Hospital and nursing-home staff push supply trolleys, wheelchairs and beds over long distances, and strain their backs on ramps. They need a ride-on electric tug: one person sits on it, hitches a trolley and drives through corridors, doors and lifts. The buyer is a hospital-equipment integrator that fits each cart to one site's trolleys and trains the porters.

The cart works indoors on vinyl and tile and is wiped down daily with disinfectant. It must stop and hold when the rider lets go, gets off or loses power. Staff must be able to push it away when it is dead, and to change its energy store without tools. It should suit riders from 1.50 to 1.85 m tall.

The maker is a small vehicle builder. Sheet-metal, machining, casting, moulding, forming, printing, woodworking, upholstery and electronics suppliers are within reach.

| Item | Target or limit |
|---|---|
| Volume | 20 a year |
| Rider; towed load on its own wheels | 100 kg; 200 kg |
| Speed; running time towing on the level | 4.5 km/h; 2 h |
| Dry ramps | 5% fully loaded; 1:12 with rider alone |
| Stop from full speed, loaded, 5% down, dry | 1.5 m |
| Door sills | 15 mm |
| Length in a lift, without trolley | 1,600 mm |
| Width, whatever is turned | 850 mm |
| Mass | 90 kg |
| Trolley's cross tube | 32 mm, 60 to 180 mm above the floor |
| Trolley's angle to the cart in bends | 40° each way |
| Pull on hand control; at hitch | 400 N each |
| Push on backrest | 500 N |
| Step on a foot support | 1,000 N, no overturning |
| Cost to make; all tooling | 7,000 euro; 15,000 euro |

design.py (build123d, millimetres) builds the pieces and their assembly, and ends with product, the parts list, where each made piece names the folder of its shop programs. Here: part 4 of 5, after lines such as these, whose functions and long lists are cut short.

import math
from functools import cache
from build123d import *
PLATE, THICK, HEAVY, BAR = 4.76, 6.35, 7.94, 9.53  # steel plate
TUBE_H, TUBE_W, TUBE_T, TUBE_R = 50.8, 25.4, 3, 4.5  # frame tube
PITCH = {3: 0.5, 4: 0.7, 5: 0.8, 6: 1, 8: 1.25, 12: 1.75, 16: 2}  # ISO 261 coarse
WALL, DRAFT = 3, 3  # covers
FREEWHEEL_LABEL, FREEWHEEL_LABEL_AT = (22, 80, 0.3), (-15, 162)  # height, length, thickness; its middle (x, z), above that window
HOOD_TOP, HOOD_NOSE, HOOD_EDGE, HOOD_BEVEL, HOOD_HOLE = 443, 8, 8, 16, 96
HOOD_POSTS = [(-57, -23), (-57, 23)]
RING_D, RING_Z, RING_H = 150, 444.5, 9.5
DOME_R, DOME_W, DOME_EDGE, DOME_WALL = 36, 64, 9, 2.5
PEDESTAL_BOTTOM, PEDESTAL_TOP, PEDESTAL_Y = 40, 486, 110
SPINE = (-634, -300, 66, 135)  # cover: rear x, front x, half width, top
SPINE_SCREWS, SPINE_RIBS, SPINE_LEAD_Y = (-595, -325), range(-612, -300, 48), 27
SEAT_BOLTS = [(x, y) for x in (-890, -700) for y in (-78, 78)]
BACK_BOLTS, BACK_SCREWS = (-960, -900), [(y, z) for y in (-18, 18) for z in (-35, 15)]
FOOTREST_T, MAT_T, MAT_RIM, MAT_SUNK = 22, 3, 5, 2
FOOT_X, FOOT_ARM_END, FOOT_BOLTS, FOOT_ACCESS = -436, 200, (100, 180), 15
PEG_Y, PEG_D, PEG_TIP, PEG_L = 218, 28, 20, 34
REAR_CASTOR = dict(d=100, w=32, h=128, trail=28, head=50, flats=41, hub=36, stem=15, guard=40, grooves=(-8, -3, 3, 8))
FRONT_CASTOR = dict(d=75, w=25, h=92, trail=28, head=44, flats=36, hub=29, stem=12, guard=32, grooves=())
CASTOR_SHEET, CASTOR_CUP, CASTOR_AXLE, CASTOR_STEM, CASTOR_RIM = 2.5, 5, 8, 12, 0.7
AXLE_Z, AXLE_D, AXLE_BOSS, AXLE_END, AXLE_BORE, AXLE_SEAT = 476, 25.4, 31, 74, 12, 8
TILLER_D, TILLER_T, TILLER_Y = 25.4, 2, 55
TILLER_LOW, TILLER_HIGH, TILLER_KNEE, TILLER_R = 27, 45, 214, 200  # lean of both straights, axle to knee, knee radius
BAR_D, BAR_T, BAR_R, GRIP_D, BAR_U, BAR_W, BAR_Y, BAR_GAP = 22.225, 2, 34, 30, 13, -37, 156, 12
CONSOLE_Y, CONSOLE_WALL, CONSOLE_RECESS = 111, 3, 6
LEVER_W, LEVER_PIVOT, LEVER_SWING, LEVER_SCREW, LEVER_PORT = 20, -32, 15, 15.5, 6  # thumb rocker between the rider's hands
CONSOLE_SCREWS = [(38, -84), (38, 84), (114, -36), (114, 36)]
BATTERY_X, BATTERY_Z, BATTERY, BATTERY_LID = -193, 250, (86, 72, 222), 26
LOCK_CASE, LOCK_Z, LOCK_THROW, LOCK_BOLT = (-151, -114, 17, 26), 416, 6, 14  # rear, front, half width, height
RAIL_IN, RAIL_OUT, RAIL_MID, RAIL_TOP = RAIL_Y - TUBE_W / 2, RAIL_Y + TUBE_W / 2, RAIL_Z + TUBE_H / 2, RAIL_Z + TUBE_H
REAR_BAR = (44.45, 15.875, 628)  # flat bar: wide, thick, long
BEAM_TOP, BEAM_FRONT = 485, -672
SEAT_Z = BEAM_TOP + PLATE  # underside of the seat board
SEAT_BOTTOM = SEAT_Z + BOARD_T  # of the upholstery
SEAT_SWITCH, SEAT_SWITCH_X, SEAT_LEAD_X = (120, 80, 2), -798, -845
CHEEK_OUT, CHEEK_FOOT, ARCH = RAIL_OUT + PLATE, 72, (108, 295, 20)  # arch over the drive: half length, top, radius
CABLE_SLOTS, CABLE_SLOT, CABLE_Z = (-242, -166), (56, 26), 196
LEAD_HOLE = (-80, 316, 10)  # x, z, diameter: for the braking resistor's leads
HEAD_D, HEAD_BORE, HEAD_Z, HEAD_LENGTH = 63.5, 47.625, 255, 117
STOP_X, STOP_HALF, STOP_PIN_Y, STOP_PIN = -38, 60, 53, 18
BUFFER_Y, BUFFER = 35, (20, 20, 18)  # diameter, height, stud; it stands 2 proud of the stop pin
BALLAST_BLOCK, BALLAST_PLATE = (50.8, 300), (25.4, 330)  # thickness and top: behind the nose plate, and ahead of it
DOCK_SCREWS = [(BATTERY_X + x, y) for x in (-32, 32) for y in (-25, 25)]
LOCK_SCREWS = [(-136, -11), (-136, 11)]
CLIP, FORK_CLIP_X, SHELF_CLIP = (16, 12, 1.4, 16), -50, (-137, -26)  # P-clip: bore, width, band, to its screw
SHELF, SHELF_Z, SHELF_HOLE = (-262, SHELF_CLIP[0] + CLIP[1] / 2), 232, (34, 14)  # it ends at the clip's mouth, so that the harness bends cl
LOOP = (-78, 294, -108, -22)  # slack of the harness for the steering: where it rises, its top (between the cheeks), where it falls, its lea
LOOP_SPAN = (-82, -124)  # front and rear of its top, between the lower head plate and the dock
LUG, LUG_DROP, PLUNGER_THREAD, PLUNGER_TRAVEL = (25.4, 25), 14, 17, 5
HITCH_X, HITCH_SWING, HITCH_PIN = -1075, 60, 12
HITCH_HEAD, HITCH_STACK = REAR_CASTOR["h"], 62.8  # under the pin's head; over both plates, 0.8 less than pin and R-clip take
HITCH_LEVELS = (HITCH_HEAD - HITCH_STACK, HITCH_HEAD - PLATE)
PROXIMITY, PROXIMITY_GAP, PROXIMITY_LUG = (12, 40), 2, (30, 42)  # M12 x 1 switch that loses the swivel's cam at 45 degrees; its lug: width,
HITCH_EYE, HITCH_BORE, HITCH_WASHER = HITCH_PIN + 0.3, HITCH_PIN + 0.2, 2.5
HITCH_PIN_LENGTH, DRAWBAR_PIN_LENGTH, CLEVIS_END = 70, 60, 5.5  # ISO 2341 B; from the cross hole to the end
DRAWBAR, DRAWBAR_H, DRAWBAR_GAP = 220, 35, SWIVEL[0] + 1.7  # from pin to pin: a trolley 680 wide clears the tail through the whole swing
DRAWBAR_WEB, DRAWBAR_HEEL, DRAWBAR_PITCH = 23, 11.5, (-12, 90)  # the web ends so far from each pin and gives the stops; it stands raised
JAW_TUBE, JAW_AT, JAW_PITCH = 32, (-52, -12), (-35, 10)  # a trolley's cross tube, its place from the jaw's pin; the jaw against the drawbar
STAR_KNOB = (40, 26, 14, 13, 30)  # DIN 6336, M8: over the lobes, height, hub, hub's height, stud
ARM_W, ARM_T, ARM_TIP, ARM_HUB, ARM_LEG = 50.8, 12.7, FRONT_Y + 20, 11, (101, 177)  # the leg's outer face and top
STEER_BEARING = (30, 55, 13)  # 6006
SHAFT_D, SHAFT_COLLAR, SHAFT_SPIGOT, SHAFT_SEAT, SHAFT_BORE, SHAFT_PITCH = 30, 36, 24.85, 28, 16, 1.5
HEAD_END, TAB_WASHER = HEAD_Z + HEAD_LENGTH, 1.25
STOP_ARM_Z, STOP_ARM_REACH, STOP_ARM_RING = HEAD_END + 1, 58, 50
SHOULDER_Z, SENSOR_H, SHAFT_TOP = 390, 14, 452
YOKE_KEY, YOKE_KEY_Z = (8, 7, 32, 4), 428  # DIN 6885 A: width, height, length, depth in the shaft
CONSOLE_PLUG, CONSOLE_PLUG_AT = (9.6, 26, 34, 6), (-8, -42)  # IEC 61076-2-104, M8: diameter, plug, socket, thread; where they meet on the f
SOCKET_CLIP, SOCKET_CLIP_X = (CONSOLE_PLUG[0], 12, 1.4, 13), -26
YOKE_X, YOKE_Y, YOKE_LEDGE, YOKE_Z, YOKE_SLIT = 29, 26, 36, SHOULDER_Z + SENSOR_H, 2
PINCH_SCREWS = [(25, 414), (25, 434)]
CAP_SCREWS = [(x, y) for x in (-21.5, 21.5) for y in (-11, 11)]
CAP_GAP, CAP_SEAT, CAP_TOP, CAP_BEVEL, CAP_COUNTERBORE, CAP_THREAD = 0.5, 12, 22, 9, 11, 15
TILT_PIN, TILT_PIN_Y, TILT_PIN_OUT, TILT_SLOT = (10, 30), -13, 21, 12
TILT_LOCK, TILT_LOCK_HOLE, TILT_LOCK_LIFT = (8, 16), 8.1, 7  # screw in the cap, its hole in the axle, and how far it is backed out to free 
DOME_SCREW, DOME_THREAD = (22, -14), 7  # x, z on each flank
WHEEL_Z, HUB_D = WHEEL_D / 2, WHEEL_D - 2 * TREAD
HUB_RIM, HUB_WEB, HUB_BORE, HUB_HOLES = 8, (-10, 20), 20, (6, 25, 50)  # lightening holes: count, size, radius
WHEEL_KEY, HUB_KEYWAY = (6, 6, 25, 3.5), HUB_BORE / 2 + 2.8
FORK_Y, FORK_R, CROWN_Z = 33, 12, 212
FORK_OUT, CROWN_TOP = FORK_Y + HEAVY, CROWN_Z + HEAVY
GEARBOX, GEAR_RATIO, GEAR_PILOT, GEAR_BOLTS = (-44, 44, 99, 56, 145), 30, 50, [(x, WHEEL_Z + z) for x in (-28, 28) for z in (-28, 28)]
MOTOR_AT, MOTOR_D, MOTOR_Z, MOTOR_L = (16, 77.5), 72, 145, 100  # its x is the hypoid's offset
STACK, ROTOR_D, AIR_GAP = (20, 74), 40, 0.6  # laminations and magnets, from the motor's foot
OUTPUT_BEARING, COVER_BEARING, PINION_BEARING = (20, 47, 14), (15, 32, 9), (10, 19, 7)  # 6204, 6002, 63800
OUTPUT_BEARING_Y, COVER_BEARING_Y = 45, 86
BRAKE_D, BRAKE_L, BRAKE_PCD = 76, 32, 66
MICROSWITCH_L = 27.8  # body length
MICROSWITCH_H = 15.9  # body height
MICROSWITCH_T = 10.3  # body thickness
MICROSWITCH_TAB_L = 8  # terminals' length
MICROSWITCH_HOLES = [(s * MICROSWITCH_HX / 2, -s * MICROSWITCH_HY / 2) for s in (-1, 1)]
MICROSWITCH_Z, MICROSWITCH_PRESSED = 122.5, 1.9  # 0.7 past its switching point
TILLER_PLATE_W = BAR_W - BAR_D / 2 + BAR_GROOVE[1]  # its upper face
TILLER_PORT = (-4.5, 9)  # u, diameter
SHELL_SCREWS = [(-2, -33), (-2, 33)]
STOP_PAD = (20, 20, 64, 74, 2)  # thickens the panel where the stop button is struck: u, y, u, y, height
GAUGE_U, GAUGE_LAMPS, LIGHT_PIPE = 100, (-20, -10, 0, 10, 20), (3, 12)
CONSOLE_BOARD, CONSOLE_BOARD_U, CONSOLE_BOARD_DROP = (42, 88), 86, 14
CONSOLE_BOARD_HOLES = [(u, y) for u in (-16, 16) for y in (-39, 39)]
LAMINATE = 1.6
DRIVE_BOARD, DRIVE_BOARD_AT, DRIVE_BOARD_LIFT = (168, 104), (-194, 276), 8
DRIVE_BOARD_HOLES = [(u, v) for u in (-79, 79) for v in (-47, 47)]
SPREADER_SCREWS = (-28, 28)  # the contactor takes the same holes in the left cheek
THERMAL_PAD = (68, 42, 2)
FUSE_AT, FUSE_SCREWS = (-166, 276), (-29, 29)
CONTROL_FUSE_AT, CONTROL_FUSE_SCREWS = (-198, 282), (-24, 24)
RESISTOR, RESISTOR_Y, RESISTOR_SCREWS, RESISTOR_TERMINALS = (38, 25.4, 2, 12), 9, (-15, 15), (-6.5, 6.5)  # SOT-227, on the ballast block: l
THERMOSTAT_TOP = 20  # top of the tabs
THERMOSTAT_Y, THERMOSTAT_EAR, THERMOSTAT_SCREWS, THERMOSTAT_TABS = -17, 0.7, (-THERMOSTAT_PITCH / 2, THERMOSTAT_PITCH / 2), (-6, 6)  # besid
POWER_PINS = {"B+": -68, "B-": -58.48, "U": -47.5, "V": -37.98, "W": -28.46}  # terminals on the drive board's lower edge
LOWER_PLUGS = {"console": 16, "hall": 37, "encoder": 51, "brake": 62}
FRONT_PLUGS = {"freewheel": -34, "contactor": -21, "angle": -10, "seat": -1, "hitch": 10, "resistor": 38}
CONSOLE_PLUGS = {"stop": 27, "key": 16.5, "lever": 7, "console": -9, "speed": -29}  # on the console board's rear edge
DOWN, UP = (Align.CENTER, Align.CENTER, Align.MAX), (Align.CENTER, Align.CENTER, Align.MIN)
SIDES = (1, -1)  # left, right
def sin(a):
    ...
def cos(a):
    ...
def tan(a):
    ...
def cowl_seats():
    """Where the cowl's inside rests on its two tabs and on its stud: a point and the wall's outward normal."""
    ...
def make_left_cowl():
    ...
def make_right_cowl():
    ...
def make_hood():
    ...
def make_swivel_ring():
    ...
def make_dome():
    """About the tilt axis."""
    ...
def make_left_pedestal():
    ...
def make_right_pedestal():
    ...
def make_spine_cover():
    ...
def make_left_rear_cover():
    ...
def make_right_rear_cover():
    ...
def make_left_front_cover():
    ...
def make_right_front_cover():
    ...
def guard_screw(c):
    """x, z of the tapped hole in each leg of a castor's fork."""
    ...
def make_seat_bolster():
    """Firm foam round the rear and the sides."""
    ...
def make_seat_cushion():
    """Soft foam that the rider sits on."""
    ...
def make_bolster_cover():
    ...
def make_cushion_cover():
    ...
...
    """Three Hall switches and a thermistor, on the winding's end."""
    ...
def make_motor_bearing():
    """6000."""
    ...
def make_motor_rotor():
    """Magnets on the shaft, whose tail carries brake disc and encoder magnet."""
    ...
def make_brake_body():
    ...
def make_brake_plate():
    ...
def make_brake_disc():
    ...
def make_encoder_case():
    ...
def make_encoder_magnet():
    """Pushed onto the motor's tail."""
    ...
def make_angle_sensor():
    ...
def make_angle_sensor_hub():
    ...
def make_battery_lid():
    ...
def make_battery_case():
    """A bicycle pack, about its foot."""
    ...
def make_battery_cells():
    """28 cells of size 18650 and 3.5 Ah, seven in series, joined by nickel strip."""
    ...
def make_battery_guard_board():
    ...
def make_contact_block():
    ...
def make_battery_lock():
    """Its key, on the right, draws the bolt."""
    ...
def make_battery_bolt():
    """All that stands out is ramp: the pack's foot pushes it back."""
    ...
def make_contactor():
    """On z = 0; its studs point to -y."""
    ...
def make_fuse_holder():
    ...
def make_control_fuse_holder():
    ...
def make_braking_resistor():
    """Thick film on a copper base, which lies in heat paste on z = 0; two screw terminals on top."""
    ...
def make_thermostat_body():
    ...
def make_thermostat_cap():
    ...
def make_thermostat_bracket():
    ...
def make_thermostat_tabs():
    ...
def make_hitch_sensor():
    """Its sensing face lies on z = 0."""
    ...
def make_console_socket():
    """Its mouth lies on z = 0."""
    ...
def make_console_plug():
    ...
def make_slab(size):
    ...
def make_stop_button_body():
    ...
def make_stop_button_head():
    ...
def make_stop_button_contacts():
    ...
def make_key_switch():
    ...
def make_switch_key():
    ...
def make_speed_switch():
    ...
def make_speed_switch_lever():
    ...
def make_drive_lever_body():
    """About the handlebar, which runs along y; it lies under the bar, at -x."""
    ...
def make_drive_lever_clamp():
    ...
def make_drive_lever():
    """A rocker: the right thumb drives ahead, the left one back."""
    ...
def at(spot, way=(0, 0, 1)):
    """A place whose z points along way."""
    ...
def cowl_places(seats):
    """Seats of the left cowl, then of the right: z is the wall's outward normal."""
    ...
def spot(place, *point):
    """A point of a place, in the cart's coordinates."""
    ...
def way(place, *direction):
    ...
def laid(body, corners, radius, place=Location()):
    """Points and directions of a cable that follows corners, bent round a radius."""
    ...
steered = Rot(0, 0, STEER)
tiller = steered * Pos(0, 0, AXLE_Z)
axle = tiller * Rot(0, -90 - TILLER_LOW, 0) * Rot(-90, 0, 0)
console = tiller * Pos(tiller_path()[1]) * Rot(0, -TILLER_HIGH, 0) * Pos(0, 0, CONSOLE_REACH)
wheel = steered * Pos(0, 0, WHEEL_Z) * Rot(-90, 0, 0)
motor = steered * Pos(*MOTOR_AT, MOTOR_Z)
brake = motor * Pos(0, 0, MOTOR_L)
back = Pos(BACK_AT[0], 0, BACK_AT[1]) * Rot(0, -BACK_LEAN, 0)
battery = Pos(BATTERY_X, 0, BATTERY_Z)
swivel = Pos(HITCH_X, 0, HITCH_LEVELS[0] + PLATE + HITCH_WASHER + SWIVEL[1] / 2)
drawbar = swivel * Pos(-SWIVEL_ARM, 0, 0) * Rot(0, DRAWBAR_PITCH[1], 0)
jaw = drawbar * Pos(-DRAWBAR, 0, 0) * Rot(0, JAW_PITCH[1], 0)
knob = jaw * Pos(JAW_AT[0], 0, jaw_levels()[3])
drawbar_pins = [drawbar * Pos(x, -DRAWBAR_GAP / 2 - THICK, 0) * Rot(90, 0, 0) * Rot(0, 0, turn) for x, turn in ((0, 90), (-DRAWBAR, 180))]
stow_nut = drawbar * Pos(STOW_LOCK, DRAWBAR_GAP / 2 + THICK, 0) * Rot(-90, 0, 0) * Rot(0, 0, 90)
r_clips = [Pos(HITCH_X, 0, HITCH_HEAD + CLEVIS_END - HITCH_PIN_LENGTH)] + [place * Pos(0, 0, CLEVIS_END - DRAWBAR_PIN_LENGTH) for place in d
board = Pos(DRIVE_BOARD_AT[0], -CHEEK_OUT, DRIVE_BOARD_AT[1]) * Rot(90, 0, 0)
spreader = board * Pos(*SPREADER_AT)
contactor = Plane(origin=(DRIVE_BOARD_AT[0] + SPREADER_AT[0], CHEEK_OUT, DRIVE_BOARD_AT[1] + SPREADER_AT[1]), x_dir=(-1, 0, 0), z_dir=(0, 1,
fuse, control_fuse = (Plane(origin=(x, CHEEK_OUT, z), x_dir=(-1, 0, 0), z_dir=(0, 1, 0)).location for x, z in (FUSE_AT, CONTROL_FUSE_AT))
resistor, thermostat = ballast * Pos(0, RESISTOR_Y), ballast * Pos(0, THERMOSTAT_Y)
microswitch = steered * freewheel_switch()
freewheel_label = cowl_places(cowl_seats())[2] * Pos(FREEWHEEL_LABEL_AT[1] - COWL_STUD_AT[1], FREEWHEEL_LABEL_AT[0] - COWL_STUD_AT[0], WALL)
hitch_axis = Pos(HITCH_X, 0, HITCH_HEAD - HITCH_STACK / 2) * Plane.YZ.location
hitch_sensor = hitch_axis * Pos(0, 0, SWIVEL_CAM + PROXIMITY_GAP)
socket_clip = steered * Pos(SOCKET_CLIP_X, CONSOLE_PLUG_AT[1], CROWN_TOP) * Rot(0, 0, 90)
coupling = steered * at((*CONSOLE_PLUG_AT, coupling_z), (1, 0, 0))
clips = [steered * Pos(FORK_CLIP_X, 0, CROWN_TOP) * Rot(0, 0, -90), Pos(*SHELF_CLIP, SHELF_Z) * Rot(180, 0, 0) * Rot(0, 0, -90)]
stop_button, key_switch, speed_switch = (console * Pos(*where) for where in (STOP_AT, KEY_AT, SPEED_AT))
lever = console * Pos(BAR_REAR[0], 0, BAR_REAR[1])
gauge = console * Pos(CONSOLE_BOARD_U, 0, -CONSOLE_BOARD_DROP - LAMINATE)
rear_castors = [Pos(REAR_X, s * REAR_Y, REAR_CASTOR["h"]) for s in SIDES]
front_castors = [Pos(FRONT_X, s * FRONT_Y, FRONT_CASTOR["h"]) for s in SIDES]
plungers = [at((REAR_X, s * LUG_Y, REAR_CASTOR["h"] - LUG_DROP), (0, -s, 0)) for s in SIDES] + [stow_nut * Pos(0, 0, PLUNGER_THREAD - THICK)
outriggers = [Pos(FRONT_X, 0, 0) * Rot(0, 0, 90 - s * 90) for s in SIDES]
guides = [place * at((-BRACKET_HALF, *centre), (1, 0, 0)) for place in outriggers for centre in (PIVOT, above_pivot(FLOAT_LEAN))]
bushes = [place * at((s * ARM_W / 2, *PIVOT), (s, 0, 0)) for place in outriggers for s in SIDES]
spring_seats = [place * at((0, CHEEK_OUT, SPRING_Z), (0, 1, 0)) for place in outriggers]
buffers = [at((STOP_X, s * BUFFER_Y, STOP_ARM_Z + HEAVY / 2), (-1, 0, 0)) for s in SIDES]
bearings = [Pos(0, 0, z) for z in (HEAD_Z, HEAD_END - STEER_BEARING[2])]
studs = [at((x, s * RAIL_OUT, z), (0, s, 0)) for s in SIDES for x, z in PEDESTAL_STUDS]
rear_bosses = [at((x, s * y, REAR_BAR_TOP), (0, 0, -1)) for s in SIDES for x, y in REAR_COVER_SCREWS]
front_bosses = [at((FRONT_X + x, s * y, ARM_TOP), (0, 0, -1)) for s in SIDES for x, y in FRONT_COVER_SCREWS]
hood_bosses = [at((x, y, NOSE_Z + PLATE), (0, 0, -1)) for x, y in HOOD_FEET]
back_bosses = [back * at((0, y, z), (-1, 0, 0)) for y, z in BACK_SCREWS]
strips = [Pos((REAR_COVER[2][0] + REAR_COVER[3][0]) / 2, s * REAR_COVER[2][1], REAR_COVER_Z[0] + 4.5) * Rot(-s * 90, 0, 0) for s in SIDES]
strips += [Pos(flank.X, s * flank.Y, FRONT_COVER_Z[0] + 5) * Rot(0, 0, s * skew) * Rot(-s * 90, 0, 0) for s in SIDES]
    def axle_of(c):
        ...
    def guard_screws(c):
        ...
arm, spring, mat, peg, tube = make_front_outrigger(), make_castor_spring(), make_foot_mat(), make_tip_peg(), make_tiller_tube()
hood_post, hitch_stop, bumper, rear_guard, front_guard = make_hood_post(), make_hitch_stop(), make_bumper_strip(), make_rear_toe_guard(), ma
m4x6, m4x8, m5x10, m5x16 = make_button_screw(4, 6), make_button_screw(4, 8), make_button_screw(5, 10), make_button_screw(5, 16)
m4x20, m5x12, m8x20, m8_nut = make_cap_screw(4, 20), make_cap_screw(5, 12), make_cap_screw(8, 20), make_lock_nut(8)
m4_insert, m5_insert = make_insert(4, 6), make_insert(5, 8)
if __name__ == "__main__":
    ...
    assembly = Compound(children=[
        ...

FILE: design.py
        # Steering head
        *[place * make_bearing_outer(STEER_BEARING) for place in bearings],  # Steering bearing outer ring
        *[place * make_bearing_inner(STEER_BEARING) for place in bearings],  # Steering bearing inner ring
        Pos(0, 0, HEAD_Z + STEER_BEARING[2]) * make_bearing_spacer(),  # Bearing spacer-1
        *[place * make_buffer_stud() for place in buffers],  # Buffer stud
        *[place * make_buffer() for place in buffers],  # Buffer
        steered * make_steering_shaft(),  # Steering shaft-1
        steered * make_fork(),  # Fork-1
        Pos(0, 0, HEAD_END) * ring(42, SHAFT_D + 0.06, 1),  # Shim ring-1
        steered * Pos(0, 0, STOP_ARM_Z) * make_stop_arm(),  # Stop arm-1
        steered * Pos(0, 0, STOP_ARM_Z + HEAVY) * make_tab_washer(),  # Tab washer-1
        steered * Pos(0, 0, STOP_ARM_Z + HEAVY + TAB_WASHER) * make_shaft_nut(),  # Shaft nut-1
        Pos(0, 0, SHOULDER_Z) * make_angle_sensor(),  # Angle sensor-1
        steered * Pos(0, 0, SHOULDER_Z) * make_angle_sensor_hub(),  # Angle sensor hub-1
        Pos(STOP_X - THICK / 2, 0, SHOULDER_Z + 3) * make_cap_screw(3, 8),  # Sensor screw-1
        steered * Pos(YOKE_KEY[3] - SHAFT_SEAT / 2, 0, YOKE_KEY_Z) * Rot(0, -90, 0) * make_key(*YOKE_KEY[:3]),  # Yoke key-1
        tiller * make_yoke(),  # Yoke-1
        *[steered * at((x, YOKE_Y, z), (0, 1, 0)) * make_cap_screw(6, 40) for x, z in PINCH_SCREWS],  # Pinch screw
        tiller * make_yoke_cap(),  # Yoke cap-1
        *[tiller * Pos(x, y, CAP_SEAT) * make_cap_screw(6, 25) for x, y in CAP_SCREWS],  # Cap screw
        tiller * Pos(0, 0, CAP_TOP) * make_button_screw(*TILT_LOCK),  # Tilt lock screw-1
        steered * Pos(0, 0, RING_Z) * make_swivel_ring(),  # Swivel ring-1
        tiller * make_dome(),  # Dome-1
        *[tiller * at((DOME_SCREW[0], s * DOME_W / 2, DOME_SCREW[1]), (0, s, 0)) * make_button_screw(4, 12) for s in SIDES],  # Dome screw
        coupling * make_console_socket(),  # Console socket-1
        coupling * make_console_plug(),  # Console plug-1
        socket_clip * make_cable_clip(SOCKET_CLIP),  # Socket clip-1
        socket_clip * Pos(SOCKET_CLIP[3], 0, 2 * SOCKET_CLIP[2]) * m5x10,  # Socket clip screw-1
        # Drive
        steered * make_gearbox_case(),  # Gearbox case-1
        steered * make_gearbox_cover(),  # Gearbox cover-1
        steered * make_freewheel_lever(),  # Freewheel lever-1
        microswitch * make_microswitch_body(),  # Freewheel switch-1
        microswitch * Pos(0, -MICROSWITCH_PRESSED) * make_microswitch_plunger(),  # Freewheel switch plunger-1
        *[microswitch * Pos(x, y, MICROSWITCH_T) * make_cap_screw(3, 16) for x, y in MICROSWITCH_HOLES],  # Freewheel switch screw
        wheel * Pos(0, 0, OUTPUT_BEARING_Y) * make_gearbox_bearing(OUTPUT_BEARING),  # Output bearing-1
        wheel * Pos(0, 0, COVER_BEARING_Y) * make_gearbox_bearing(COVER_BEARING),  # Cover bearing-1
        wheel * Pos(0, 0, 37) * make_output_seal(),  # Output seal-1
        steered * make_output_shaft(),  # Output shaft-1
        steered * make_pinion(),  # Pinion-1
        motor * Pos(0, 0, -PINION_BEARING[2]) * make_gearbox_bearing(PINION_BEARING),  # Pinion bearing-1
        steered * make_motor_stator(),  # Motor stator-1
        motor * Pos(0, 0, STACK[1] + 10) * make_motor_sensor_board(),  # Motor sensor board-1
        steered * make_motor_rotor(),  # Motor rotor-1
        *[motor * Pos(0, 0, z) * make_motor_bearing() for z in (0, MOTOR_L - 9)],  # Motor bearing
        brake * Pos(3.2, 0, 7) * Rot(0, 90, 0) * make_key(3, 3, 10),  # Brake key-1
        brake * make_brake_disc(),  # Brake disc-1
        brake * make_brake_plate(),  # Brake plate-1
        brake * make_brake_body(),  # Brake body-1
        brake * Pos(0, 0, BRAKE_L + 3) * make_encoder_magnet(),  # Encoder magnet-1
        brake * Pos(0, 0, BRAKE_L) * make_encoder_case(),  # Encoder-1
        *[steered * Pos(x, y, MOTOR_Z + MOTOR_L + BRAKE_L + 2) * make_cap_screw(4, 40) for x, y in brake_screws()],  # Brake screw
        *[steered * at((x, FORK_Y, z), (0, -1, 0)) * m8x20 for x, z in GEAR_BOLTS],  # Gearbox screw

        wheel * Pos(HUB_BORE / 2 - WHEEL_KEY[3], 0, (sum(HUB_WEB) + 1) / 2) * Rot(0, 90, 0) * make_key(*WHEEL_KEY[:3]),  # Wheel key-1
        wheel * make_wheel_hub(),  # Wheel hub-1
        wheel * make_drive_tyre(),  # Drive tyre-1
        wheel * at((0, 0, HUB_WEB[0]), (0, 0, -1)) * ring(30, 17, 3),  # Wheel washer-1
        wheel * at((0, 0, HUB_WEB[0] - 3), (0, 0, -1)) * make_lock_nut(16),  # Wheel nut-1
        *[place * make_cable_clip(CLIP) for place in clips],  # Cable clip
        *[place * Pos(CLIP[3], 0, 2 * CLIP[2]) * m5x10 for place in clips],  # Clip screw
        # Tiller and console
        axle * make_tilt_axle(),  # Tilt axle-1
        axle * at((TILT_PIN_OUT - TILT_PIN[1], 0, TILT_PIN_Y), (1, 0, 0)) * make_tilt_pin(),  # Tilt stop pin-1
        axle * Pos(0, 0, AXLE_END) * make_axle_plug(),  # Axle plug-1
        *[tiller * Pos(0, s * TILLER_Y, 0) * tube for s in SIDES],  # Tiller tube
        console * Pos(0, 0, TILLER_PLATE_W) * make_tiller_plate(),  # Tiller plate-1
        console * make_handlebar(),  # Handlebar-1
        console * make_left_grip_sleeve(),  # Left grip sleeve-1
        console * make_right_grip_sleeve(),  # Right grip sleeve-1
        lever * make_drive_lever_body(),  # Drive lever body-1
        lever * make_drive_lever(),  # Drive lever-1
        lever * make_drive_lever_clamp(),  # Drive lever clamp-1
        *[lever * at((6, 0, s * LEVER_SCREW), (1, 0, 0)) * make_cap_screw(4, 16) for s in SIDES],  # Drive lever screw
        console * Pos(TILLER_PORT[0], TILLER_Y, TILLER_PLATE_W) * make_cable_bush(),  # Cable bush-1
        lever * Rot(0, -90, 0) * make_lever_bush(),  # Lever bush-1
        console * make_console_shell(),  # Console shell-1
        *[console * at((u, y, TILLER_PLATE_W - BAR - 4), (0, 0, -1)) * m5x12 for u, y in SHELL_SCREWS],  # Shell screw
        console * make_console_panel(),  # Console panel-1
        *[console * Pos(u, y) * make_tapping_screw(3.5, 13) for u, y in CONSOLE_SCREWS],  # Panel screw
        gauge * make_console_board(),  # Console board-1
        *[gauge * at((u, y, 0), (0, 0, -1)) * make_tapping_screw(2.9, 9.5) for u, y in CONSOLE_BOARD_HOLES],  # Console board screw
        *[console * Pos(GAUGE_U, y, 0.5) * Cylinder(LIGHT_PIPE[0] / 2, LIGHT_PIPE[1], align=DOWN) for y in GAUGE_LAMPS],  # Light pipe
        stop_button * make_stop_button_body(),  # Stop button body-1
        stop_button * make_stop_button_head(),  # Stop button head-1
        stop_button * Pos(0, 0, -CONSOLE_WALL - STOP_PAD[4] - 4) * ring(20, 16, 4),  # Stop button nut-1
        stop_button * make_stop_button_contacts(),  # Stop button contacts-1
        key_switch * make_key_switch(),  # Key switch-1
        key_switch * make_switch_key(),  # Switch key-1
        key_switch * Pos(0, 0, -CONSOLE_WALL - 2.5) * make_panel_nut(12, 15, 2.5),  # Key switch nut-1
        speed_switch * make_speed_switch(),  # Speed switch-1
        speed_switch * make_speed_switch_lever(),  # Speed switch lever-1
        speed_switch * Pos(0, 0, -CONSOLE_WALL - 2.5) * make_panel_nut(16, 19, 2.5),  # Speed switch nut-1
        # Front outriggers
        *[place * arm for place in outriggers],  # Front outrigger
        *[place * make_pivot_bush() for place in bushes],  # Pivot bush
        *[place * spring for place in spring_seats],  # Castor spring
        *[place * make_guide_screw() for place in guides],  # Guide screw
        *[place * at((0, 0, -PLATE), (0, 0, -1)) * make_flange_nut() for place in guides],  # Guide nut
        Location() * make_left_front_cover(),  # Left front cover-1
        Location() * make_right_front_cover(),  # Right front cover-1
        *[place * m4_insert for place in front_bosses],  # Front cover insert
        *[place * Pos(0, 0, ARM_T) * m4x20 for place in front_bosses],  # Front cover screw
        *[place * make_castor_head(FRONT_CASTOR) for place in front_castors],  # Front castor head
        *[place * make_castor_fork(FRONT_CASTOR) for place in front_castors],  # Front castor fork
        *[place * axle_of(FRONT_CASTOR) * make_castor_wheel(FRONT_CASTOR) for place in front_castors],  # Front castor wheel
        *[place * axle_of(FRONT_CASTOR) * make_castor_tyre(FRONT_CASTOR) for place in front_castors],  # Front castor tyre
        *[place * front_guard for place in front_castors],  # Front toe guard
        *[place * hole * m4x6 for place in front_castors for hole in guard_screws(FRONT_CASTOR)],  # Front guard screw
        # Rear outrigger and hitch
        Location() * make_left_rear_cover(),  # Left rear cover-1
        Location() * make_right_rear_cover(),  # Right rear cover-1
        *[place * m4_insert for place in rear_bosses],  # Rear cover insert
        *[place * Pos(0, 0, REAR_BAR[1]) * m4x20 for place in rear_bosses],  # Rear cover screw
        *[place * bumper for place in strips],  # Bumper strip
        *[place * make_castor_head(REAR_CASTOR) for place in rear_castors],  # Rear castor head
        *[place * make_castor_fork(REAR_CASTOR, lock=True) for place in rear_castors],  # Rear castor fork
        *[place * axle_of(REAR_CASTOR) * make_castor_wheel(REAR_CASTOR) for place in rear_castors],  # Rear castor wheel
        *[place * axle_of(REAR_CASTOR) * make_castor_tyre(REAR_CASTOR) for place in rear_castors],  # Rear castor tyre
        *[place * rear_guard for place in rear_castors],  # Rear toe guard
        *[place * hole * m4x6 for place in rear_castors for hole in guard_screws(REAR_CASTOR)],  # Rear guard screw
        *[place * make_plunger_body() for place in plungers],  # Index plunger body
        *[place * make_plunger_pin() for place in plungers],  # Index plunger pin
        stow_nut * make_panel_nut(10, 16, 5),  # Plunger nut-1
        *[place * make_hitch_buffer() for place in hitch_stops()],  # Hitch buffer
        hitch_sensor * make_hitch_sensor(),  # Hitch sensor-1
        hitch_axis * Pos(0, 0, PROXIMITY_LUG[1] + THICK) * make_panel_nut(PROXIMITY[0], 17, 4),  # Hitch sensor nut-1
        Pos(HITCH_X, 0, HITCH_LEVELS[0] + PLATE) * ring(24, 13, HITCH_WASHER),  # Hitch washer-1
        swivel * make_hitch_swivel(),  # Hitch swivel-1
        Pos(HITCH_X, 0, HITCH_HEAD) * make_clevis_pin(HITCH_PIN_LENGTH),  # Hitch pin-1
        *[drawbar * Pos(0, s * DRAWBAR_GAP / 2, 0) * Rot(-s * 90, 0, 0) * make_drawbar_side() for s in SIDES],  # Drawbar side
        drawbar * Pos(0, 0, -PLATE / 2) * make_drawbar_web(),  # Drawbar web-1
        *[place * make_clevis_pin(DRAWBAR_PIN_LENGTH) for place in drawbar_pins],  # Drawbar pin
        *[place * make_r_clip() for place in r_clips],  # R-clip
        jaw * make_hitch_jaw(),  # Hitch jaw-1
        knob * make_star_knob(),  # Star knob-1
        knob * make_star_knob_stud(),  # Star knob stud-1
        # Footrests, seat and backrest
        Pos(0, 0, RAIL_TOP) * make_left_footrest(),  # Left footrest-1
        Pos(0, 0, RAIL_TOP) * make_right_footrest(),  # Right footrest-1
        *[Pos(0, 0, RAIL_TOP + FOOTREST_T - MAT_SUNK + MAT_T / 2) * Rot(90 - s * 90, 0, 0) * Pos(0, 0, -MAT_T / 2) * mat for s in SIDES],  # Foot mat
        *[Pos(FOOT_X, s * PEG_Y, RAIL_TOP) * peg for s in SIDES],  # Tip peg
        *[at((FOOT_X, s * PEG_Y, RAIL_TOP - TUBE_W), (0, 0, -1)) * make_cap_screw(8, 40) for s in SIDES],  # Peg screw
        *[at((FOOT_X, s * y, RAIL_TOP - TUBE_T), (0, 0, -1)) * m8x20 for s in SIDES for y in FOOT_BOLTS],  # Footrest screw
        Pos(0, 0, SEAT_Z) * make_seat_board(),  # Seat board-1
        *[Pos(x, y, SEAT_BOTTOM) * make_tee_nut() for x, y in SEAT_BOLTS],  # Tee nut
        *[at((x, y, BEAM_TOP), (0, 0, -1)) * make_cap_screw(6, 16) for x, y in SEAT_BOLTS],  # Seat screw
        Pos(SEAT_SWITCH_X, 0, SEAT_BOTTOM) * make_slab(SEAT_SWITCH),  # Seat switch-1
        Location() * make_seat_bolster(),  # Seat bolster-1
        Location() * make_seat_cushion(),  # Seat cushion-1
        Location() * make_bolster_cover(),  # Bolster cover-1
        Location() * make_cushion_cover(),  # Cushion cover-1
        Location() * make_backrest_post(),  # Backrest post-1
        *[at((x, 0, BEAM_TOP - BAR), (0, 0, -1)) * make_cap_screw(8, 25) for x in BACK_BOLTS],  # Post screw
        *[Pos(x, 0, SEAT_Z) * m8_nut for x in BACK_BOLTS],  # Post nut
        back * make_backrest_shell(),  # Backrest shell-1
        back * make_backrest_pad(),  # Backrest pad-1
        *[place * m5_insert for place in back_bosses],  # Backrest insert
        *[place * Pos(0, 0, BAR) * m5x16 for place in back_bosses],  # Backrest screw
        # Battery and electrics
        Location() * make_battery_dock(),  # Battery dock-1
        Pos(BATTERY_X, 0, SHELF_Z + PLATE) * make_contact_block(),  # Contact block-1
        *[Pos(x, y, SHELF_Z + PLATE + 7) * m5x12 for x, y in DOCK_SCREWS],  # Dock screw
        *[Pos(x, y, LOCK_Z) * m4_insert for x, y in LOCK_SCREWS],  # Lock insert
        Pos(0, 0, LOCK_Z) * make_battery_lock(),  # Battery lock-1
        Pos(0, 0, LOCK_Z) * make_battery_bolt(),  # Battery lock bolt-1
        *[Pos(x, y, LOCK_Z + 14) * m4x20 for x, y in LOCK_SCREWS],  # Lock screw
        battery * make_battery_case(),  # Battery-1
        battery * make_battery_lid(),  # Battery lid-1
        battery * make_battery_cells(),  # Battery cells-1
        battery * make_battery_guard_board(),  # Battery protection board-1
        contactor * make_contactor(),  # Contactor-1
        *[contactor * Pos(0, v, 3) * m4x8 for v in SPREADER_SCREWS],  # Contactor screw
        fuse * make_fuse_holder(),  # Fuse holder-1
        *[fuse * Pos(0, v, 3) * m4x8 for v in FUSE_SCREWS],  # Fuse holder screw
        control_fuse * make_control_fuse_holder(),  # Control fuse holder-1
        *[control_fuse * Pos(0, v, 3) * m4x8 for v in CONTROL_FUSE_SCREWS],  # Control fuse screw
        resistor * make_braking_resistor(),  # Braking resistor-1
        *[resistor * Pos(x, 0, RESISTOR[2]) * m4x8 for x in RESISTOR_SCREWS],  # Resistor screw
        thermostat * make_thermostat_body(),  # Thermostat-1
        thermostat * make_thermostat_cap(),  # Thermostat cap-1
        thermostat * make_thermostat_bracket(),  # Thermostat bracket-1
        thermostat * make_thermostat_tabs(),  # Thermostat tabs-1
        *[thermostat * Pos(x, 0, THERMOSTAT_EAR) * make_cap_screw(3, 6) for x in THERMOSTAT_SCREWS],  # Thermostat screw
        *[Pos(x, y, CABLE_Z) * Rot(90, 0, 0) * make_grommet() for y in (CHEEK_OUT, -RAIL_OUT) for x in CABLE_SLOTS],  # Grommet
        Pos(LEAD_HOLE[0], -RAIL_OUT, LEAD_HOLE[1]) * Rot(90, 0, 0) * make_lead_grommet(),  # Lead grommet-1
        spreader * make_heat_spreader(),  # Heat spreader-1
        *[spreader * Pos(0, v, THICK - 0.12) * make_countersunk_screw(4, 12) for v in SPREADER_SCREWS],  # Spreader screw
        spreader * Pos(0, 0, THICK) * make_slab(THERMAL_PAD),  # Thermal pad-1
        *[board * Pos(u, v) * ring(6, 3.2, DRIVE_BOARD_LIFT) for u, v in DRIVE_BOARD_HOLES],  # Board spacer
        board * Pos(0, 0, DRIVE_BOARD_LIFT) * make_drive_board(),  # Drive board-1
        *[board * Pos(u, v, DRIVE_BOARD_LIFT + LAMINATE) * make_cap_screw(3, 16) for u, v in DRIVE_BOARD_HOLES],  # Drive board screw
        # Covers
        Location() * make_spine_cover(),  # Spine cover-1
        *[at((x, s * SPINE[2], RAIL_MID), (0, s, 0)) * m5x10 for s in SIDES for x in SPINE_SCREWS],  # Spine screw
        Location() * make_left_pedestal(),  # Left pedestal-1
        Location() * make_right_pedestal(),  # Right pedestal-1
        *[place * Pos(0, 0, PEDESTAL_Y - RAIL_OUT) * m5x10 for place in studs],  # Pedestal screw
        Location() * make_left_cowl(),  # Left cowl-1
        Location() * make_right_cowl(),  # Right cowl-1
        *[place * Pos(0, 0, WALL) * m5x10 for place in cowl_places(cowl_seats())],  # Cowl screw
        freewheel_label * make_slab(FREEWHEEL_LABEL),  # Freewheel label-1
        Location() * make_hood(),  # Hood-1
        *[place * m5_insert for place in hood_bosses],  # Hood insert
        *[place * Pos(0, 0, PLATE) * m5x12 for place in hood_bosses],  # Hood foot screw
        *[Pos(x, y, HOOD_TOP) * m5x10 for x, y in HOOD_POSTS],  # Hood top screw
    ])

    X, Y, Z = [1, 0, 0], [0, 1, 0], [0, 0, 1]
    BLUE, GREY, DARK, WHITE, BLACK = "#2456e0 paint", "#4b4d50 paint", "#3a3b3d paint", "white paint", "black paint"
    STEEL, S355, ALUMINIUM = "mild steel S235", "structural steel S355", "aluminium 6061-T6"
    GEARMOTOR = "brushless DC motor 24 V 500 W 3600 rpm, with Hall sensors and thermistor, on a 30:1 hypoid gearbox with freewheel lever"
    WHEEL = "drive wheel 200 x 60, rubber tread on an aluminium centre, bore 20 H7 with keyway 6, 250 kg"
    BRAKE = "spring-applied brake 2 N m, 24 V, bore 10, 76 x 32"
    ENCODER = "magnetic encoder, 2 channels, 256 pulses, 5 V, for a 6 mm shaft"
    ANGLE_SENSOR = "hollow-shaft potentiometer 10k, bore 28, 220 degrees"
    BEARING = "sealed ball bearing 6006-2RS, 30 x 55 x 13"
    PACK = "lithium-ion bicycle battery 25.2 V 14 Ah, 30 A peak, with protection board and thermistor"
    REAR = "swivel castor 100 x 32, stem M12 x 15 with hexagon socket, 80 kg, with lock cup"
    FRONT = "swivel castor 75 x 25, stem M12 x 12 with hexagon socket, 60 kg"
    PLUNGER = "index plunger M10x1, pin 5, travel 5, no rest position"
    STOP = "mushroom emergency stop switch for a 16 mm hole, head 30, two NC contacts, turn to release"
    KEY = "key switch 12 mm, 2 positions, maintained, 2 A 30 V"
    SPEED = "lever switch 16 mm, 2 positions, maintained, 1 A 30 V"
    LEVER = "thumb rocker throttle with split clamp for a 22.2 handlebar, Hall sensor 5 V, spring centred"
    MICRO = "snap-action microswitch V3, plunger, 5 A 250 V, tabs 4.8"
    CUT_OUT = "bimetal disc thermostat, 70 C, opens when hot, 10 A"
    KNOB = "star knob 40, M8x30 stud, DIN 6336"
    LOCK = "bicycle battery lock with sprung bolt and key"
    FOOT = "rubber foot with stud 20 x 20, M6 x 18, 16 kg"

    def made(material, finish, *names, threads=()):
        return {name: {"folder": name.lower().replace(" ", "_"), "material": material, "finish": finish, **({"threads": list(threads)} if threads else {})} for name in names}

    def standard(size, *names):
        return {name: {"bought": size} for name in names}

    def bought(unit, material, finish, grams, *threads, **words):
        return {"bought": unit, "material": material, "finish": finish, "grams": grams, **({"threads": list(threads)} if threads else {}), **words}

    def thread(male, d, pitch, start, end):
        return {"male": male, "d": d, "pitch": pitch, "from": list(start), "to": list(end)}

    def guard_threads(c):
        (x, z), y = guard_screw(c), c["hub"] / 2
        return [thread(False, 4, 0.7, (x, s * (y + CASTOR_SHEET), z), (x, s * y, z)) for s in SIDES]

    def copies(name, *numbers):
        """Name-1 to Name-n, or the numbers given."""
        return [f"{name}-{k}" for k in (numbers if len(numbers) > 1 else range(1, numbers[0] + 1))]

    def one(*names):
        return [f"{name}-1" for name in names]

    def put(names, toward, travel, **words):
        return {"put": [names] if isinstance(names, str) else names, "from": list(toward), "travel": travel, **words}

    def first(*names):
        return {"put": list(names)}

    def group(name, steps, toward, travel):
        return [{"group": name, "steps": steps}, put("@" + name, toward, travel)]

    def both(name, travel, each=1):
        """The left copies from the left, the right ones from the right."""
        return [put([f"{name}-{k * each + n + 1}" for n in range(each)], (0, s, 0), travel) for k, s in enumerate(SIDES)]

    def minus(direction):
        return [-v for v in direction]

    HANDS = list(enumerate(("left", "right"), 1))
    ahead, leftward, rider, up_panel = way(steered, 1, 0, 0), way(steered, 0, 1, 0), way(console, 0, 0, 1), way(console, 1, 0, 0)
    along_tube = way(axle, 1, 0, 0)
    gearmotor = one("Gearbox case", "Gearbox cover", "Output seal", "Output bearing", "Cover bearing", "Pinion bearing", "Motor stator", "Motor sensor board") + copies("Motor bearing", 2)
    pack = one("Battery", "Battery lid", "Battery cells", "Battery protection board")
    drawbar_swing, jaw_swing = (high - low for low, high in (DRAWBAR_PITCH, JAW_PITCH))
    lowered = {"stow lock": PLUNGER_TRAVEL, "drawbar": DRAWBAR_PITCH[1]}
    backed_out = 360 * TILT_LOCK_LIFT / PITCH[TILT_LOCK[0]]

    def front_cover(k):
        return f"{('Left', 'Right')[k - 1]} front cover-1"

    def rear_cover(k):
        return f"{('Left', 'Right')[k - 1]} rear cover-1"

    def pair(name, k):
        return copies(name, 2 * k - 1, 2 * k)

    # The harness: nine leads side by side, from the clips on the fork to the one under the battery shelf
    edge_z, front_x = DRIVE_BOARD_AT[1] - DRIVE_BOARD[1] / 2, DRIVE_BOARD_AT[0] + DRIVE_BOARD[0] / 2
    plug_y = -CHEEK_OUT - DRIVE_BOARD_LIFT - LAMINATE - 4
    pin_x = {name: DRIVE_BOARD_AT[0] + u for name, u in {**POWER_PINS, **LOWER_PLUGS}.items()}
    slot_x = {**pin_x, "hall": -168, "encoder": -163, "brake": -158, "freewheel": -174, "freewheel return": -172}  # where each passes the right cheek
    lanes = {name: (5.5 * sin(40 * k), 5.5 * cos(40 * k)) for k, name in enumerate(("console", "brake", "U", "hall", "V", "freewheel", "freewheel return", "W", "encoder"))}
    clip_rise = CLIP[0] / 2 + CLIP[2]
    gauge_u, gauge_w = CONSOLE_BOARD_U - CONSOLE_BOARD[0] / 2, 3 - CONSOLE_BOARD_DROP
    brake_rear, motor_port = MOTOR_AT[0] - BRAKE_D / 2, (MOTOR_AT[0] + MOTOR_D / 2 * cos(210), MOTOR_AT[1] + MOTOR_D / 2 * sin(210))
    common_tab = spot(freewheel_switch(), -9, -MICROSWITCH_H / 2 - MICROSWITCH_TAB_L, MICROSWITCH_T / 2)
    open_tab = spot(freewheel_switch(), MICROSWITCH_L / 2 + MICROSWITCH_TAB_L, -1.5, MICROSWITCH_T / 2)
    terminals = [spot(resistor, x, 0, RESISTOR[3]) for x in RESISTOR_TERMINALS]
    cut_out_tabs = [spot(thermostat, x, 0, THERMOSTAT_TOP) for x in THERMOSTAT_TABS]
    feed_x, over_tabs = CONTROL_FUSE_AT[0] + 18, BALLAST_BLOCK[1] + THERMOSTAT_TOP + 22

    def cable(d, finish, *runs):
        return {"d": d, "finish": finish, "through": [point for run in runs for point in run]}

    def up_to(name):
        """Through the right cheek and up into the drive board."""
        jog = [(pin_x[name], plug_y, edge_z - 8)] if slot_x[name] != pin_x[name] else []
        return [(slot_x[name], plug_y, CABLE_Z), *jog, (pin_x[name], plug_y, edge_z + 3)]

    def round_to(name, x, z):
        """Through the right cheek and round to the drive board's front edge."""
        plug_z = DRIVE_BOARD_AT[1] + FRONT_PLUGS[name]
        return [(x, -40, z), (x, plug_y, z), (front_x + 20, plug_y, z), (front_x + 20, plug_y, plug_z), (front_x - 3, plug_y, plug_z)]

    def slack(name):
        """Over the top of the loop, through the clip under the shelf and on to the drive board."""
        (y, lift), x = lanes[name], slot_x[name]
        rise, top, fall, low = spot(steered, LOOP[0] + lift, y, 0), LOOP[1] + lift, LOOP[2] - lift, SHELF_Z - clip_rise + lift
        lean, lane = rise[1] + LOOP[3], SHELF_CLIP[1] + y
        board_end = round_to("freewheel", x, CABLE_Z)[1:] if "freewheel" in name else up_to(name)
        return [(LOOP_SPAN[0] + lift, lean, top), (LOOP_SPAN[1] - lift, lean, top), (fall, lane, low), (min(x + 25, SHELF_CLIP[0] - 16), lane, low), (x, lane, CABLE_Z), *board_end]

    def harness(name, d, corners):
        """From the steered unit through the clip on the fork into the slack loop."""
        y, lift = lanes[name]
        high = CROWN_TOP + clip_rise + lift
        clip = (FORK_CLIP_X - CLIP[1] / 2, y, high)
        return laid("steering", [*corners(y, high), clip], 3.2 * d, steered) + laid("frame", [spot(steered, *clip), spot(steered, LOOP[0] + lift, y, high), *slack(name)], 3.1 * d)[2:]

    def motor_lead(y, z):
        return [(motor_port[0] - y / 2, motor_port[1] + y, z), (-29 - y / 2, FORK_Y, z), (-29 - y / 2, y, z)]

    def switch_lead(y, z, low, inward):
        """Back along the gearbox's cover, under the lever, and up behind its case."""
        behind = GEARBOX[0] - 4
        return [(behind, GEARBOX[2] + 2, low), (behind, inward, low), (behind, inward, MOTOR_Z + 5), (-33, inward, z), (-33, y, z)]

    def resistor_lead(end, lift):
        """In through the right cheek, and forward between the head plates."""
        x, y, z = LEAD_HOLE[0], 12 - RAIL_OUT, LEAD_HOLE[1] + lift
        return cable(2.5, "white plastic", laid("frame", [(front_x - 8, plug_y, DRIVE_BOARD_AT[1] + FRONT_PLUGS["resistor"] + lift), (x, plug_y, z), (x, y, z), (ARCH[0], y, z), (*end[:2], over_tabs + 3 * lift), end], 8))

    def console_lead(name, start, depth, beside=0):
        y = CONSOLE_PLUGS[name] + beside
        return cable(2, "black plastic", laid("tiller", [(*start, depth), (*start, depth - 8), (gauge_u - 9, y, depth - 8), (gauge_u - 9, y, gauge_w), (gauge_u, y, gauge_w)], 6.5, console))

    _, knee, tube_end = (p + Vector(0, TILLER_Y, 0) for p in tiller_path())
    port_u, bridge_w, cable_y = TILLER_PORT[0], BAR_W + 4, CONSOLE_PLUGS["console"]
    bend_start, bend_end = (knee + Vector(-sin(a), 0, cos(a)) * (s * TILLER_R * tan((TILLER_HIGH - TILLER_LOW) / 2)) for s, a in ((-1, TILLER_LOW), (1, TILLER_HIGH)))

    product = {
        "name": "hospital assist cart robot",
        "yearly": 20,
        "pieces": {
            **made(STEEL, BLACK, "Rail", "Rail tie", "Seat post", "Seat beam", "Foot arm", "Rear outrigger", "Lock lug", "Seat plate", "Head plate", "Head tube", "Stop pin", "Hood post", "Nose plate", "Battery shelf", "Guide bracket", "Cover tab", "Cover stud", "Cowl stud", "Hitch plate", "Hitch stop", "Hitch sensor lug", "Ballast block", "Ballast plate"),
            **made(S355, BLACK, "Cheek", "Stop plate", "Backrest post", "Drawbar side", "Drawbar web"),
            **made(S355, "zinc steel", "Steering shaft", "Fork", "Stop arm", "Yoke cap"),
            **made(STEEL, "zinc steel", "Bearing spacer"),
            **made(S355, DARK, "Tilt axle"),
            **made(STEEL, DARK, "Tiller tube", "Tiller plate", "Handlebar"),
            **made(ALUMINIUM, "aluminium", "Yoke", "Front outrigger", "Hitch swivel", "Hitch jaw", "Heat spreader"),
            **made(ALUMINIUM, "#77787a paint", "Left footrest", "Right footrest", "Tip peg"),
            **made("ABS", GREY, "Left cowl", "Right cowl", "Left pedestal", "Right pedestal"),
            **made("PA12", GREY, "Spine cover", "Battery dock"),
            **made("PA12", WHITE, "Hood", "Console shell", "Console panel"),
            **made("PA12", BLUE, "Swivel ring", "Dome", "Left front cover", "Right front cover", "Left rear cover", "Right rear cover", "Front toe guard", "Rear toe guard"),
            **made("PA12", BLACK, "Backrest shell"),
            **made("foam", "#e6dcb4 plastic", "Seat bolster", "Seat cushion"),
            **made("foam", "#1d3fc0 plastic", "Backrest pad"),
            **made("fabric", "black fabric", "Bolster cover"),
            **made("fabric", "#1d3fc0 fabric", "Cushion cover"),
            **made("rubber", "black rubber", "Foot mat", "Hitch buffer"),
            **made("rubber", "dark grey rubber", "Bumper strip"),
            **made("plywood", BLACK, "Seat board"),
            **made("spring steel", "zinc steel", "Castor spring"),
            **made("FR4", "green", "Drive board", "Console board"),
            **standard("ISO4762 M3x6", "Thermostat screw"),
            **standard("ISO4762 M3x8", "Sensor screw"),
            **standard("ISO4762 M3x16", "Drive board screw", "Freewheel switch screw"),
            **standard("ISO4762 M4x16", "Drive lever screw"),
            **standard("ISO4762 M4x20", "Front cover screw", "Rear cover screw", "Lock screw"),
            **standard("ISO4762 M4x40", "Brake screw"),
            **standard("ISO4762 M5x12", "Shell screw", "Dock screw", "Hood foot screw"),
            **standard("ISO4762 M6x16", "Seat screw"),
            **standard("ISO4762 M6x25", "Cap screw"),
            **standard("ISO4762 M6x40", "Pinch screw"),
            **standard("ISO4762 M8x20", "Gearbox screw", "Footrest screw"),
            **standard("ISO4762 M8x25", "Post screw"),
            **standard("ISO4762 M8x40", "Peg screw"),
            **standard("ISO4762 M8x50", "Ballast bolt"),
            **standard("ISO7380 M4x6", "Front guard screw", "Rear guard screw"),
            **standard("ISO7380 M4x8", "Contactor screw", "Fuse holder screw", "Control fuse screw", "Resistor screw"),
            **standard("ISO7380 M4x12", "Dome screw"),
            **standard("ISO7380 M5x10", "Clip screw", "Socket clip screw", "Spine screw", "Pedestal screw", "Cowl screw", "Hood top screw"),
            **standard("ISO7380 M5x16", "Backrest screw"),
            **standard("ISO7380 M8x16", "Tilt lock screw"),
            **standard("ISO10642 M4x12", "Spreader screw"),
            **standard("TAPPING 3.5x13", "Panel screw"),
            **standard("TAPPING 2.9x9.5", "Console board screw"),
            **standard("ISO7040 M8", "Post nut"),
            **standard("ISO7040 M16", "Wheel nut"),

            **standard("ISO4035 M10x1", "Plunger nut"),
            **standard("ISO7089 M16", "Wheel washer"),
            **standard("NYLON M12", "Hitch washer"),
            **standard("INSERT M4x6", "Front cover insert", "Rear cover insert", "Lock insert"),
            **standard("INSERT M5x8", "Backrest insert", "Hood insert"),
            "Steering bearing outer ring": bought(BEARING, "bearing steel 100Cr6", "steel", 80),
            "Steering bearing inner ring": bought(BEARING, "bearing steel 100Cr6", "steel", 38),
            "Buffer stud": bought(FOOT, "zinc steel", "zinc steel", 6.5, thread(True, 6, 1, (0, 0, 0), (0, 0, BUFFER[2]))),
            "Buffer": bought(FOOT, "rubber", "black rubber", 5.8),
            "Shim ring": bought("shim ring 30 x 42 x 1, steel, DIN 988", "steel strip, cold rolled", "steel", 5.3),
            "Tab washer": bought("tab washer MB6, DIN 5406", "steel strip, cold rolled", "steel", 7),
            "Shaft nut": bought("slotted bearing nut KM6, M30x1.5, DIN 981", "steel C45", "steel", 43, thread(False, SHAFT_D, SHAFT_PITCH, (0, 0, 0), (0, 0, 7))),
            "Angle sensor": bought(ANGLE_SENSOR, "PBT-GF30", "black plastic", 26),
            "Angle sensor hub": bought(ANGLE_SENSOR, "aluminium", "aluminium", 15),
            "Yoke key": bought("parallel key DIN6885 A 8 x 7 x 32, steel C45", "steel C45", "bright steel", 13.3),
            "Wheel key": bought("parallel key DIN6885 A 6 x 6 x 25, steel C45", "steel C45", "bright steel", 6.7),
            "Brake key": bought("parallel key DIN6885 A 3 x 3 x 10, steel C45", "steel C45", "bright steel", 0.7),
            "Gearbox case": bought(GEARMOTOR, "aluminium A380", "aluminium", 620, *[thread(False, 8, 1.25, (x, FORK_OUT, z), (x, FORK_OUT + 15, z)) for x, z in GEAR_BOLTS]),
            "Gearbox cover": bought(GEARMOTOR, "aluminium A380", "aluminium", 140, *[thread(False, 3, 0.5, spot(freewheel_switch(), x, y, 0), spot(freewheel_switch(), x, y, -8)) for x, y in MICROSWITCH_HOLES]),
            "Freewheel lever": bought(GEARMOTOR, "zinc", "red paint", 35),
            "Freewheel switch": bought(MICRO, "pbt", "black plastic", 6.1),
            "Freewheel switch plunger": bought(MICRO, "pbt", "red plastic", 0.1),
            "Freewheel label": bought("self-adhesive polyester label 80 x 22, laminated, printed: set lever upright before you let go", "PET", "yellow plastic", 0.7),
            "Output bearing": bought(GEARMOTOR, "bearing steel 100Cr6", "steel", 106),
            "Cover bearing": bought(GEARMOTOR, "bearing steel 100Cr6", "steel", 30),
            "Output seal": bought(GEARMOTOR, "rubber NBR", "black rubber", 3),
            "Output shaft": bought(GEARMOTOR, "case-hardening steel 16MnCr5", "steel", 580, thread(True, 16, 2, (0, HUB_WEB[0] + 1, WHEEL_Z), (0, HUB_WEB[0] - 25, WHEEL_Z))),
            "Pinion": bought(GEARMOTOR, "case-hardening steel 16MnCr5", "steel", 23),
            "Pinion bearing": bought(GEARMOTOR, "bearing steel 100Cr6", "steel", 8),
            "Motor stator": bought(GEARMOTOR, STEEL, BLACK, 1350, *[thread(False, 4, 0.7, (x, y, MOTOR_Z + MOTOR_L), (x, y, MOTOR_Z + MOTOR_L - 9)) for x, y in brake_screws()]),
            "Motor sensor board": bought(GEARMOTOR, "FR4", "green", 8),
            "Motor rotor": bought(GEARMOTOR, "electrical steel M400-50A", "steel", 560),
            "Motor bearing": bought(GEARMOTOR, "bearing steel 100Cr6", "steel", 19),
            "Brake body": bought(BRAKE, STEEL, "zinc steel", 471),
            "Brake plate": bought(BRAKE, STEEL, "nitrided grey steel", 126),
            "Brake disc": bought(BRAKE, "steel hub, aluminium disc with linings", "black linings", 53),
            "Encoder": bought(ENCODER, "PBT-GF30", "black plastic", 28),
            "Encoder magnet": bought(ENCODER, "bonded ferrite on a nylon hub", "dark grey plastic", 4),
            "Wheel hub": bought(WHEEL, "aluminium", "aluminium", 1900),
            "Drive tyre": bought(WHEEL, "rubber", "dark grey rubber", 610),
            "Cable clip": bought("nylon P-clip 16 mm, 12 wide, M5, black", "PA6", "black plastic", 1.6),
            "Tilt stop pin": bought("hardened dowel pin 10 m6 x 30, steel, ISO 8734", "hardened steel, 60 HRC", "ground steel", 18.5),
            "Console plug": bought("moulded cable plug M8, 12 poles, 30 V 1 A, keyed, with screw ring", "TPU", "black plastic", 4, thread(True, 8, 1, (0, 0, 0), (0, 0, -CONSOLE_PLUG[3]))),
            "Console socket": bought("moulded cable socket M8, 12 poles, 30 V 1 A, keyed", "TPU", "black plastic", 4, thread(False, 8, 1, (0, 0, 0), (0, 0, -CONSOLE_PLUG[3] - 1))),
            "Socket clip": bought("nylon P-clip 9.5 mm, 12 wide, M5, black", "PA6", "black plastic", 1.1),
            "Axle plug": bought("push-in plug for a 12 mm bore, flat head 15.5", "rubber", "black rubber", 0.7),
            "Cable bush": bought("rubber sleeve grommet for a 9 mm hole, bore 7", "rubber", "black rubber", 0.4),
            "Lever bush": bought("rubber sleeve grommet for a 6 mm hole, bore 4", "rubber", "black rubber", 0.1),
            **dict.fromkeys(("Left grip sleeve", "Right grip sleeve"), bought("closed-cell foam grip tubing 22 x 30, slit, self-sealing, cut to length", "foam", "#3f78f0 plastic", 20)),
            "Light pipe": bought("light pipe 3 x 12, polycarbonate", "PC", "clear", 0.1),
            "Stop button body": bought(STOP, "PA6", "black plastic", 5, thread(True, 16, 1, (0, 0, -9.5), (0, 0, -0.5))),
            "Stop button head": bought(STOP, "PA6", "red plastic", 6),
            "Stop button nut": bought(STOP, "PA6", "grey plastic", 1.5, thread(False, 16, 1, (0, 0, 0), (0, 0, 4))),
            "Stop button contacts": bought(STOP, "PA6", "grey plastic", 5),
            "Key switch": bought(KEY, "zinc", "chrome", 12, thread(True, 12, 1, (0, 0, -14), (0, 0, 0))),
            "Switch key": bought(KEY, "brass", "nickel", 9),
            "Key switch nut": bought("hex lock nut M12x1, 15 across flats, 2.5 high", "brass", "nickel", 1.9, thread(False, 12, 1, (0, 0, 0), (0, 0, 2.5))),
            "Speed switch": bought(SPEED, "PA6", "white plastic", 9, thread(True, 16, 1, (0, 0, -12), (0, 0, 0))),
            "Speed switch lever": bought(SPEED, "PA6", "white plastic", 4),
            "Speed switch nut": bought("hex lock nut M16x1, 19 across flats, 2.5 high", "brass", "nickel", 2.4, thread(False, 16, 1, (0, 0, 0), (0, 0, 2.5))),
            "Drive lever body": bought(LEVER, "aluminium A380", BLUE, 45, *[thread(False, 4, 0.7, (-0.5, 0, s * LEVER_SCREW), (-12, 0, s * LEVER_SCREW)) for s in SIDES]),
            "Drive lever clamp": bought(LEVER, "aluminium A380", BLUE, 10),
            "Drive lever": bought(LEVER, "PA6", "black plastic", 10),
            "Guide screw": bought("shoulder screw 10 x 60, M8, ISO 7379, 12.9", "alloy steel 12.9", "blackened steel", 51, thread(True, 8, 1.25, (0, 0, -2.8), (0, 0, -13))),
            "Guide nut": bought("serrated flange nut M8, class 8, zinc plated, DIN 6923", "steel, class 8", "zinc steel", 7.9, thread(False, 8, 1.25, (0, 0, 0), (0, 0, 8))),
            "Pivot bush": bought("flanged composite bush 10 x 12 x 12, flange 18", "mild steel strip with sintered bronze and PTFE lining", "tin-plated steel", 4.17),
            "Front castor head": bought(FRONT, "zinc steel", "zinc steel", 49, thread(True, CASTOR_STEM, 1.75, (0, 0, 0), (0, 0, FRONT_CASTOR["stem"]))),
            "Front castor fork": bought(FRONT, "zinc steel", "zinc steel", 118, *guard_threads(FRONT_CASTOR)),
            "Front castor wheel": bought(FRONT, "PP", "#6a1a22 plastic", 35),
            "Front castor tyre": bought(FRONT, "rubber", "dark grey rubber", 62),
            "Rear castor head": bought(REAR, "zinc steel", "zinc steel", 72, thread(True, CASTOR_STEM, 1.75, (0, 0, 0), (0, 0, REAR_CASTOR["stem"]))),
            "Rear castor fork": bought(REAR, "zinc steel", "zinc steel", 200, *guard_threads(REAR_CASTOR)),
            "Rear castor wheel": bought(REAR, "PP", "white plastic", 85),
            "Rear castor tyre": bought(REAR, "rubber", "#8d8f92 plastic", 140),
            "Index plunger body": bought(PLUNGER, "zinc steel", "zinc steel", 10, thread(True, 10, 1, (0, 0, -1), (0, 0, -PLUNGER_THREAD))),
            "Index plunger pin": bought(PLUNGER, "steel pin, blackened, with a pa6 knob", "black", 10),
            "Star knob": bought(KNOB, "pa6, glass-filled", "black plastic", 16.5),
            "Star knob stud": bought(KNOB, "zinc steel", "zinc steel", 16.9, thread(True, 8, 1.25, (0, 0, 0), (0, 0, -STAR_KNOB[4]))),
            "Drawbar pin": bought("clevis pin ISO2341 B 12 x 60, 3.2 mm cross hole, zinc-plated", "free-cutting steel", "zinc steel", 62),
            "Hitch pin": bought("clevis pin ISO2341 B 12 x 70, 3.2 mm cross hole, zinc-plated", "free-cutting steel", "zinc steel", 71),
            "Hitch sensor": bought("inductive proximity switch M12x1 x 40, 4 mm on all metals, NPN, normally open, 10 to 30 V, IP67", "brass", "nickel", 25, thread(True, PROXIMITY[0], 1, (0, 0, 0), (0, 0, PROXIMITY[1]))),
            "Hitch sensor nut": bought("hex lock nut M12x1, 17 across flats, 4 high", "brass", "nickel", 4.6, thread(False, PROXIMITY[0], 1, (0, 0, 0), (0, 0, 4))),
            "R-clip": bought("R-clip 2.5 mm, for 9 to 13 mm pin, DIN11024, zinc-plated", "spring steel", "zinc steel", 4.1, flexible=True),
            "Tee nut": bought("tee nut M6 x 12, four prongs, steel", "mild steel", "zinc steel", 4.4, thread(False, 6, 1, (0, 0, -10.7), (0, 0, 1.3))),
            "Seat switch": bought("self-adhesive seat mat switch 120 x 80, 50 mA", "PET", "white plastic", 12),
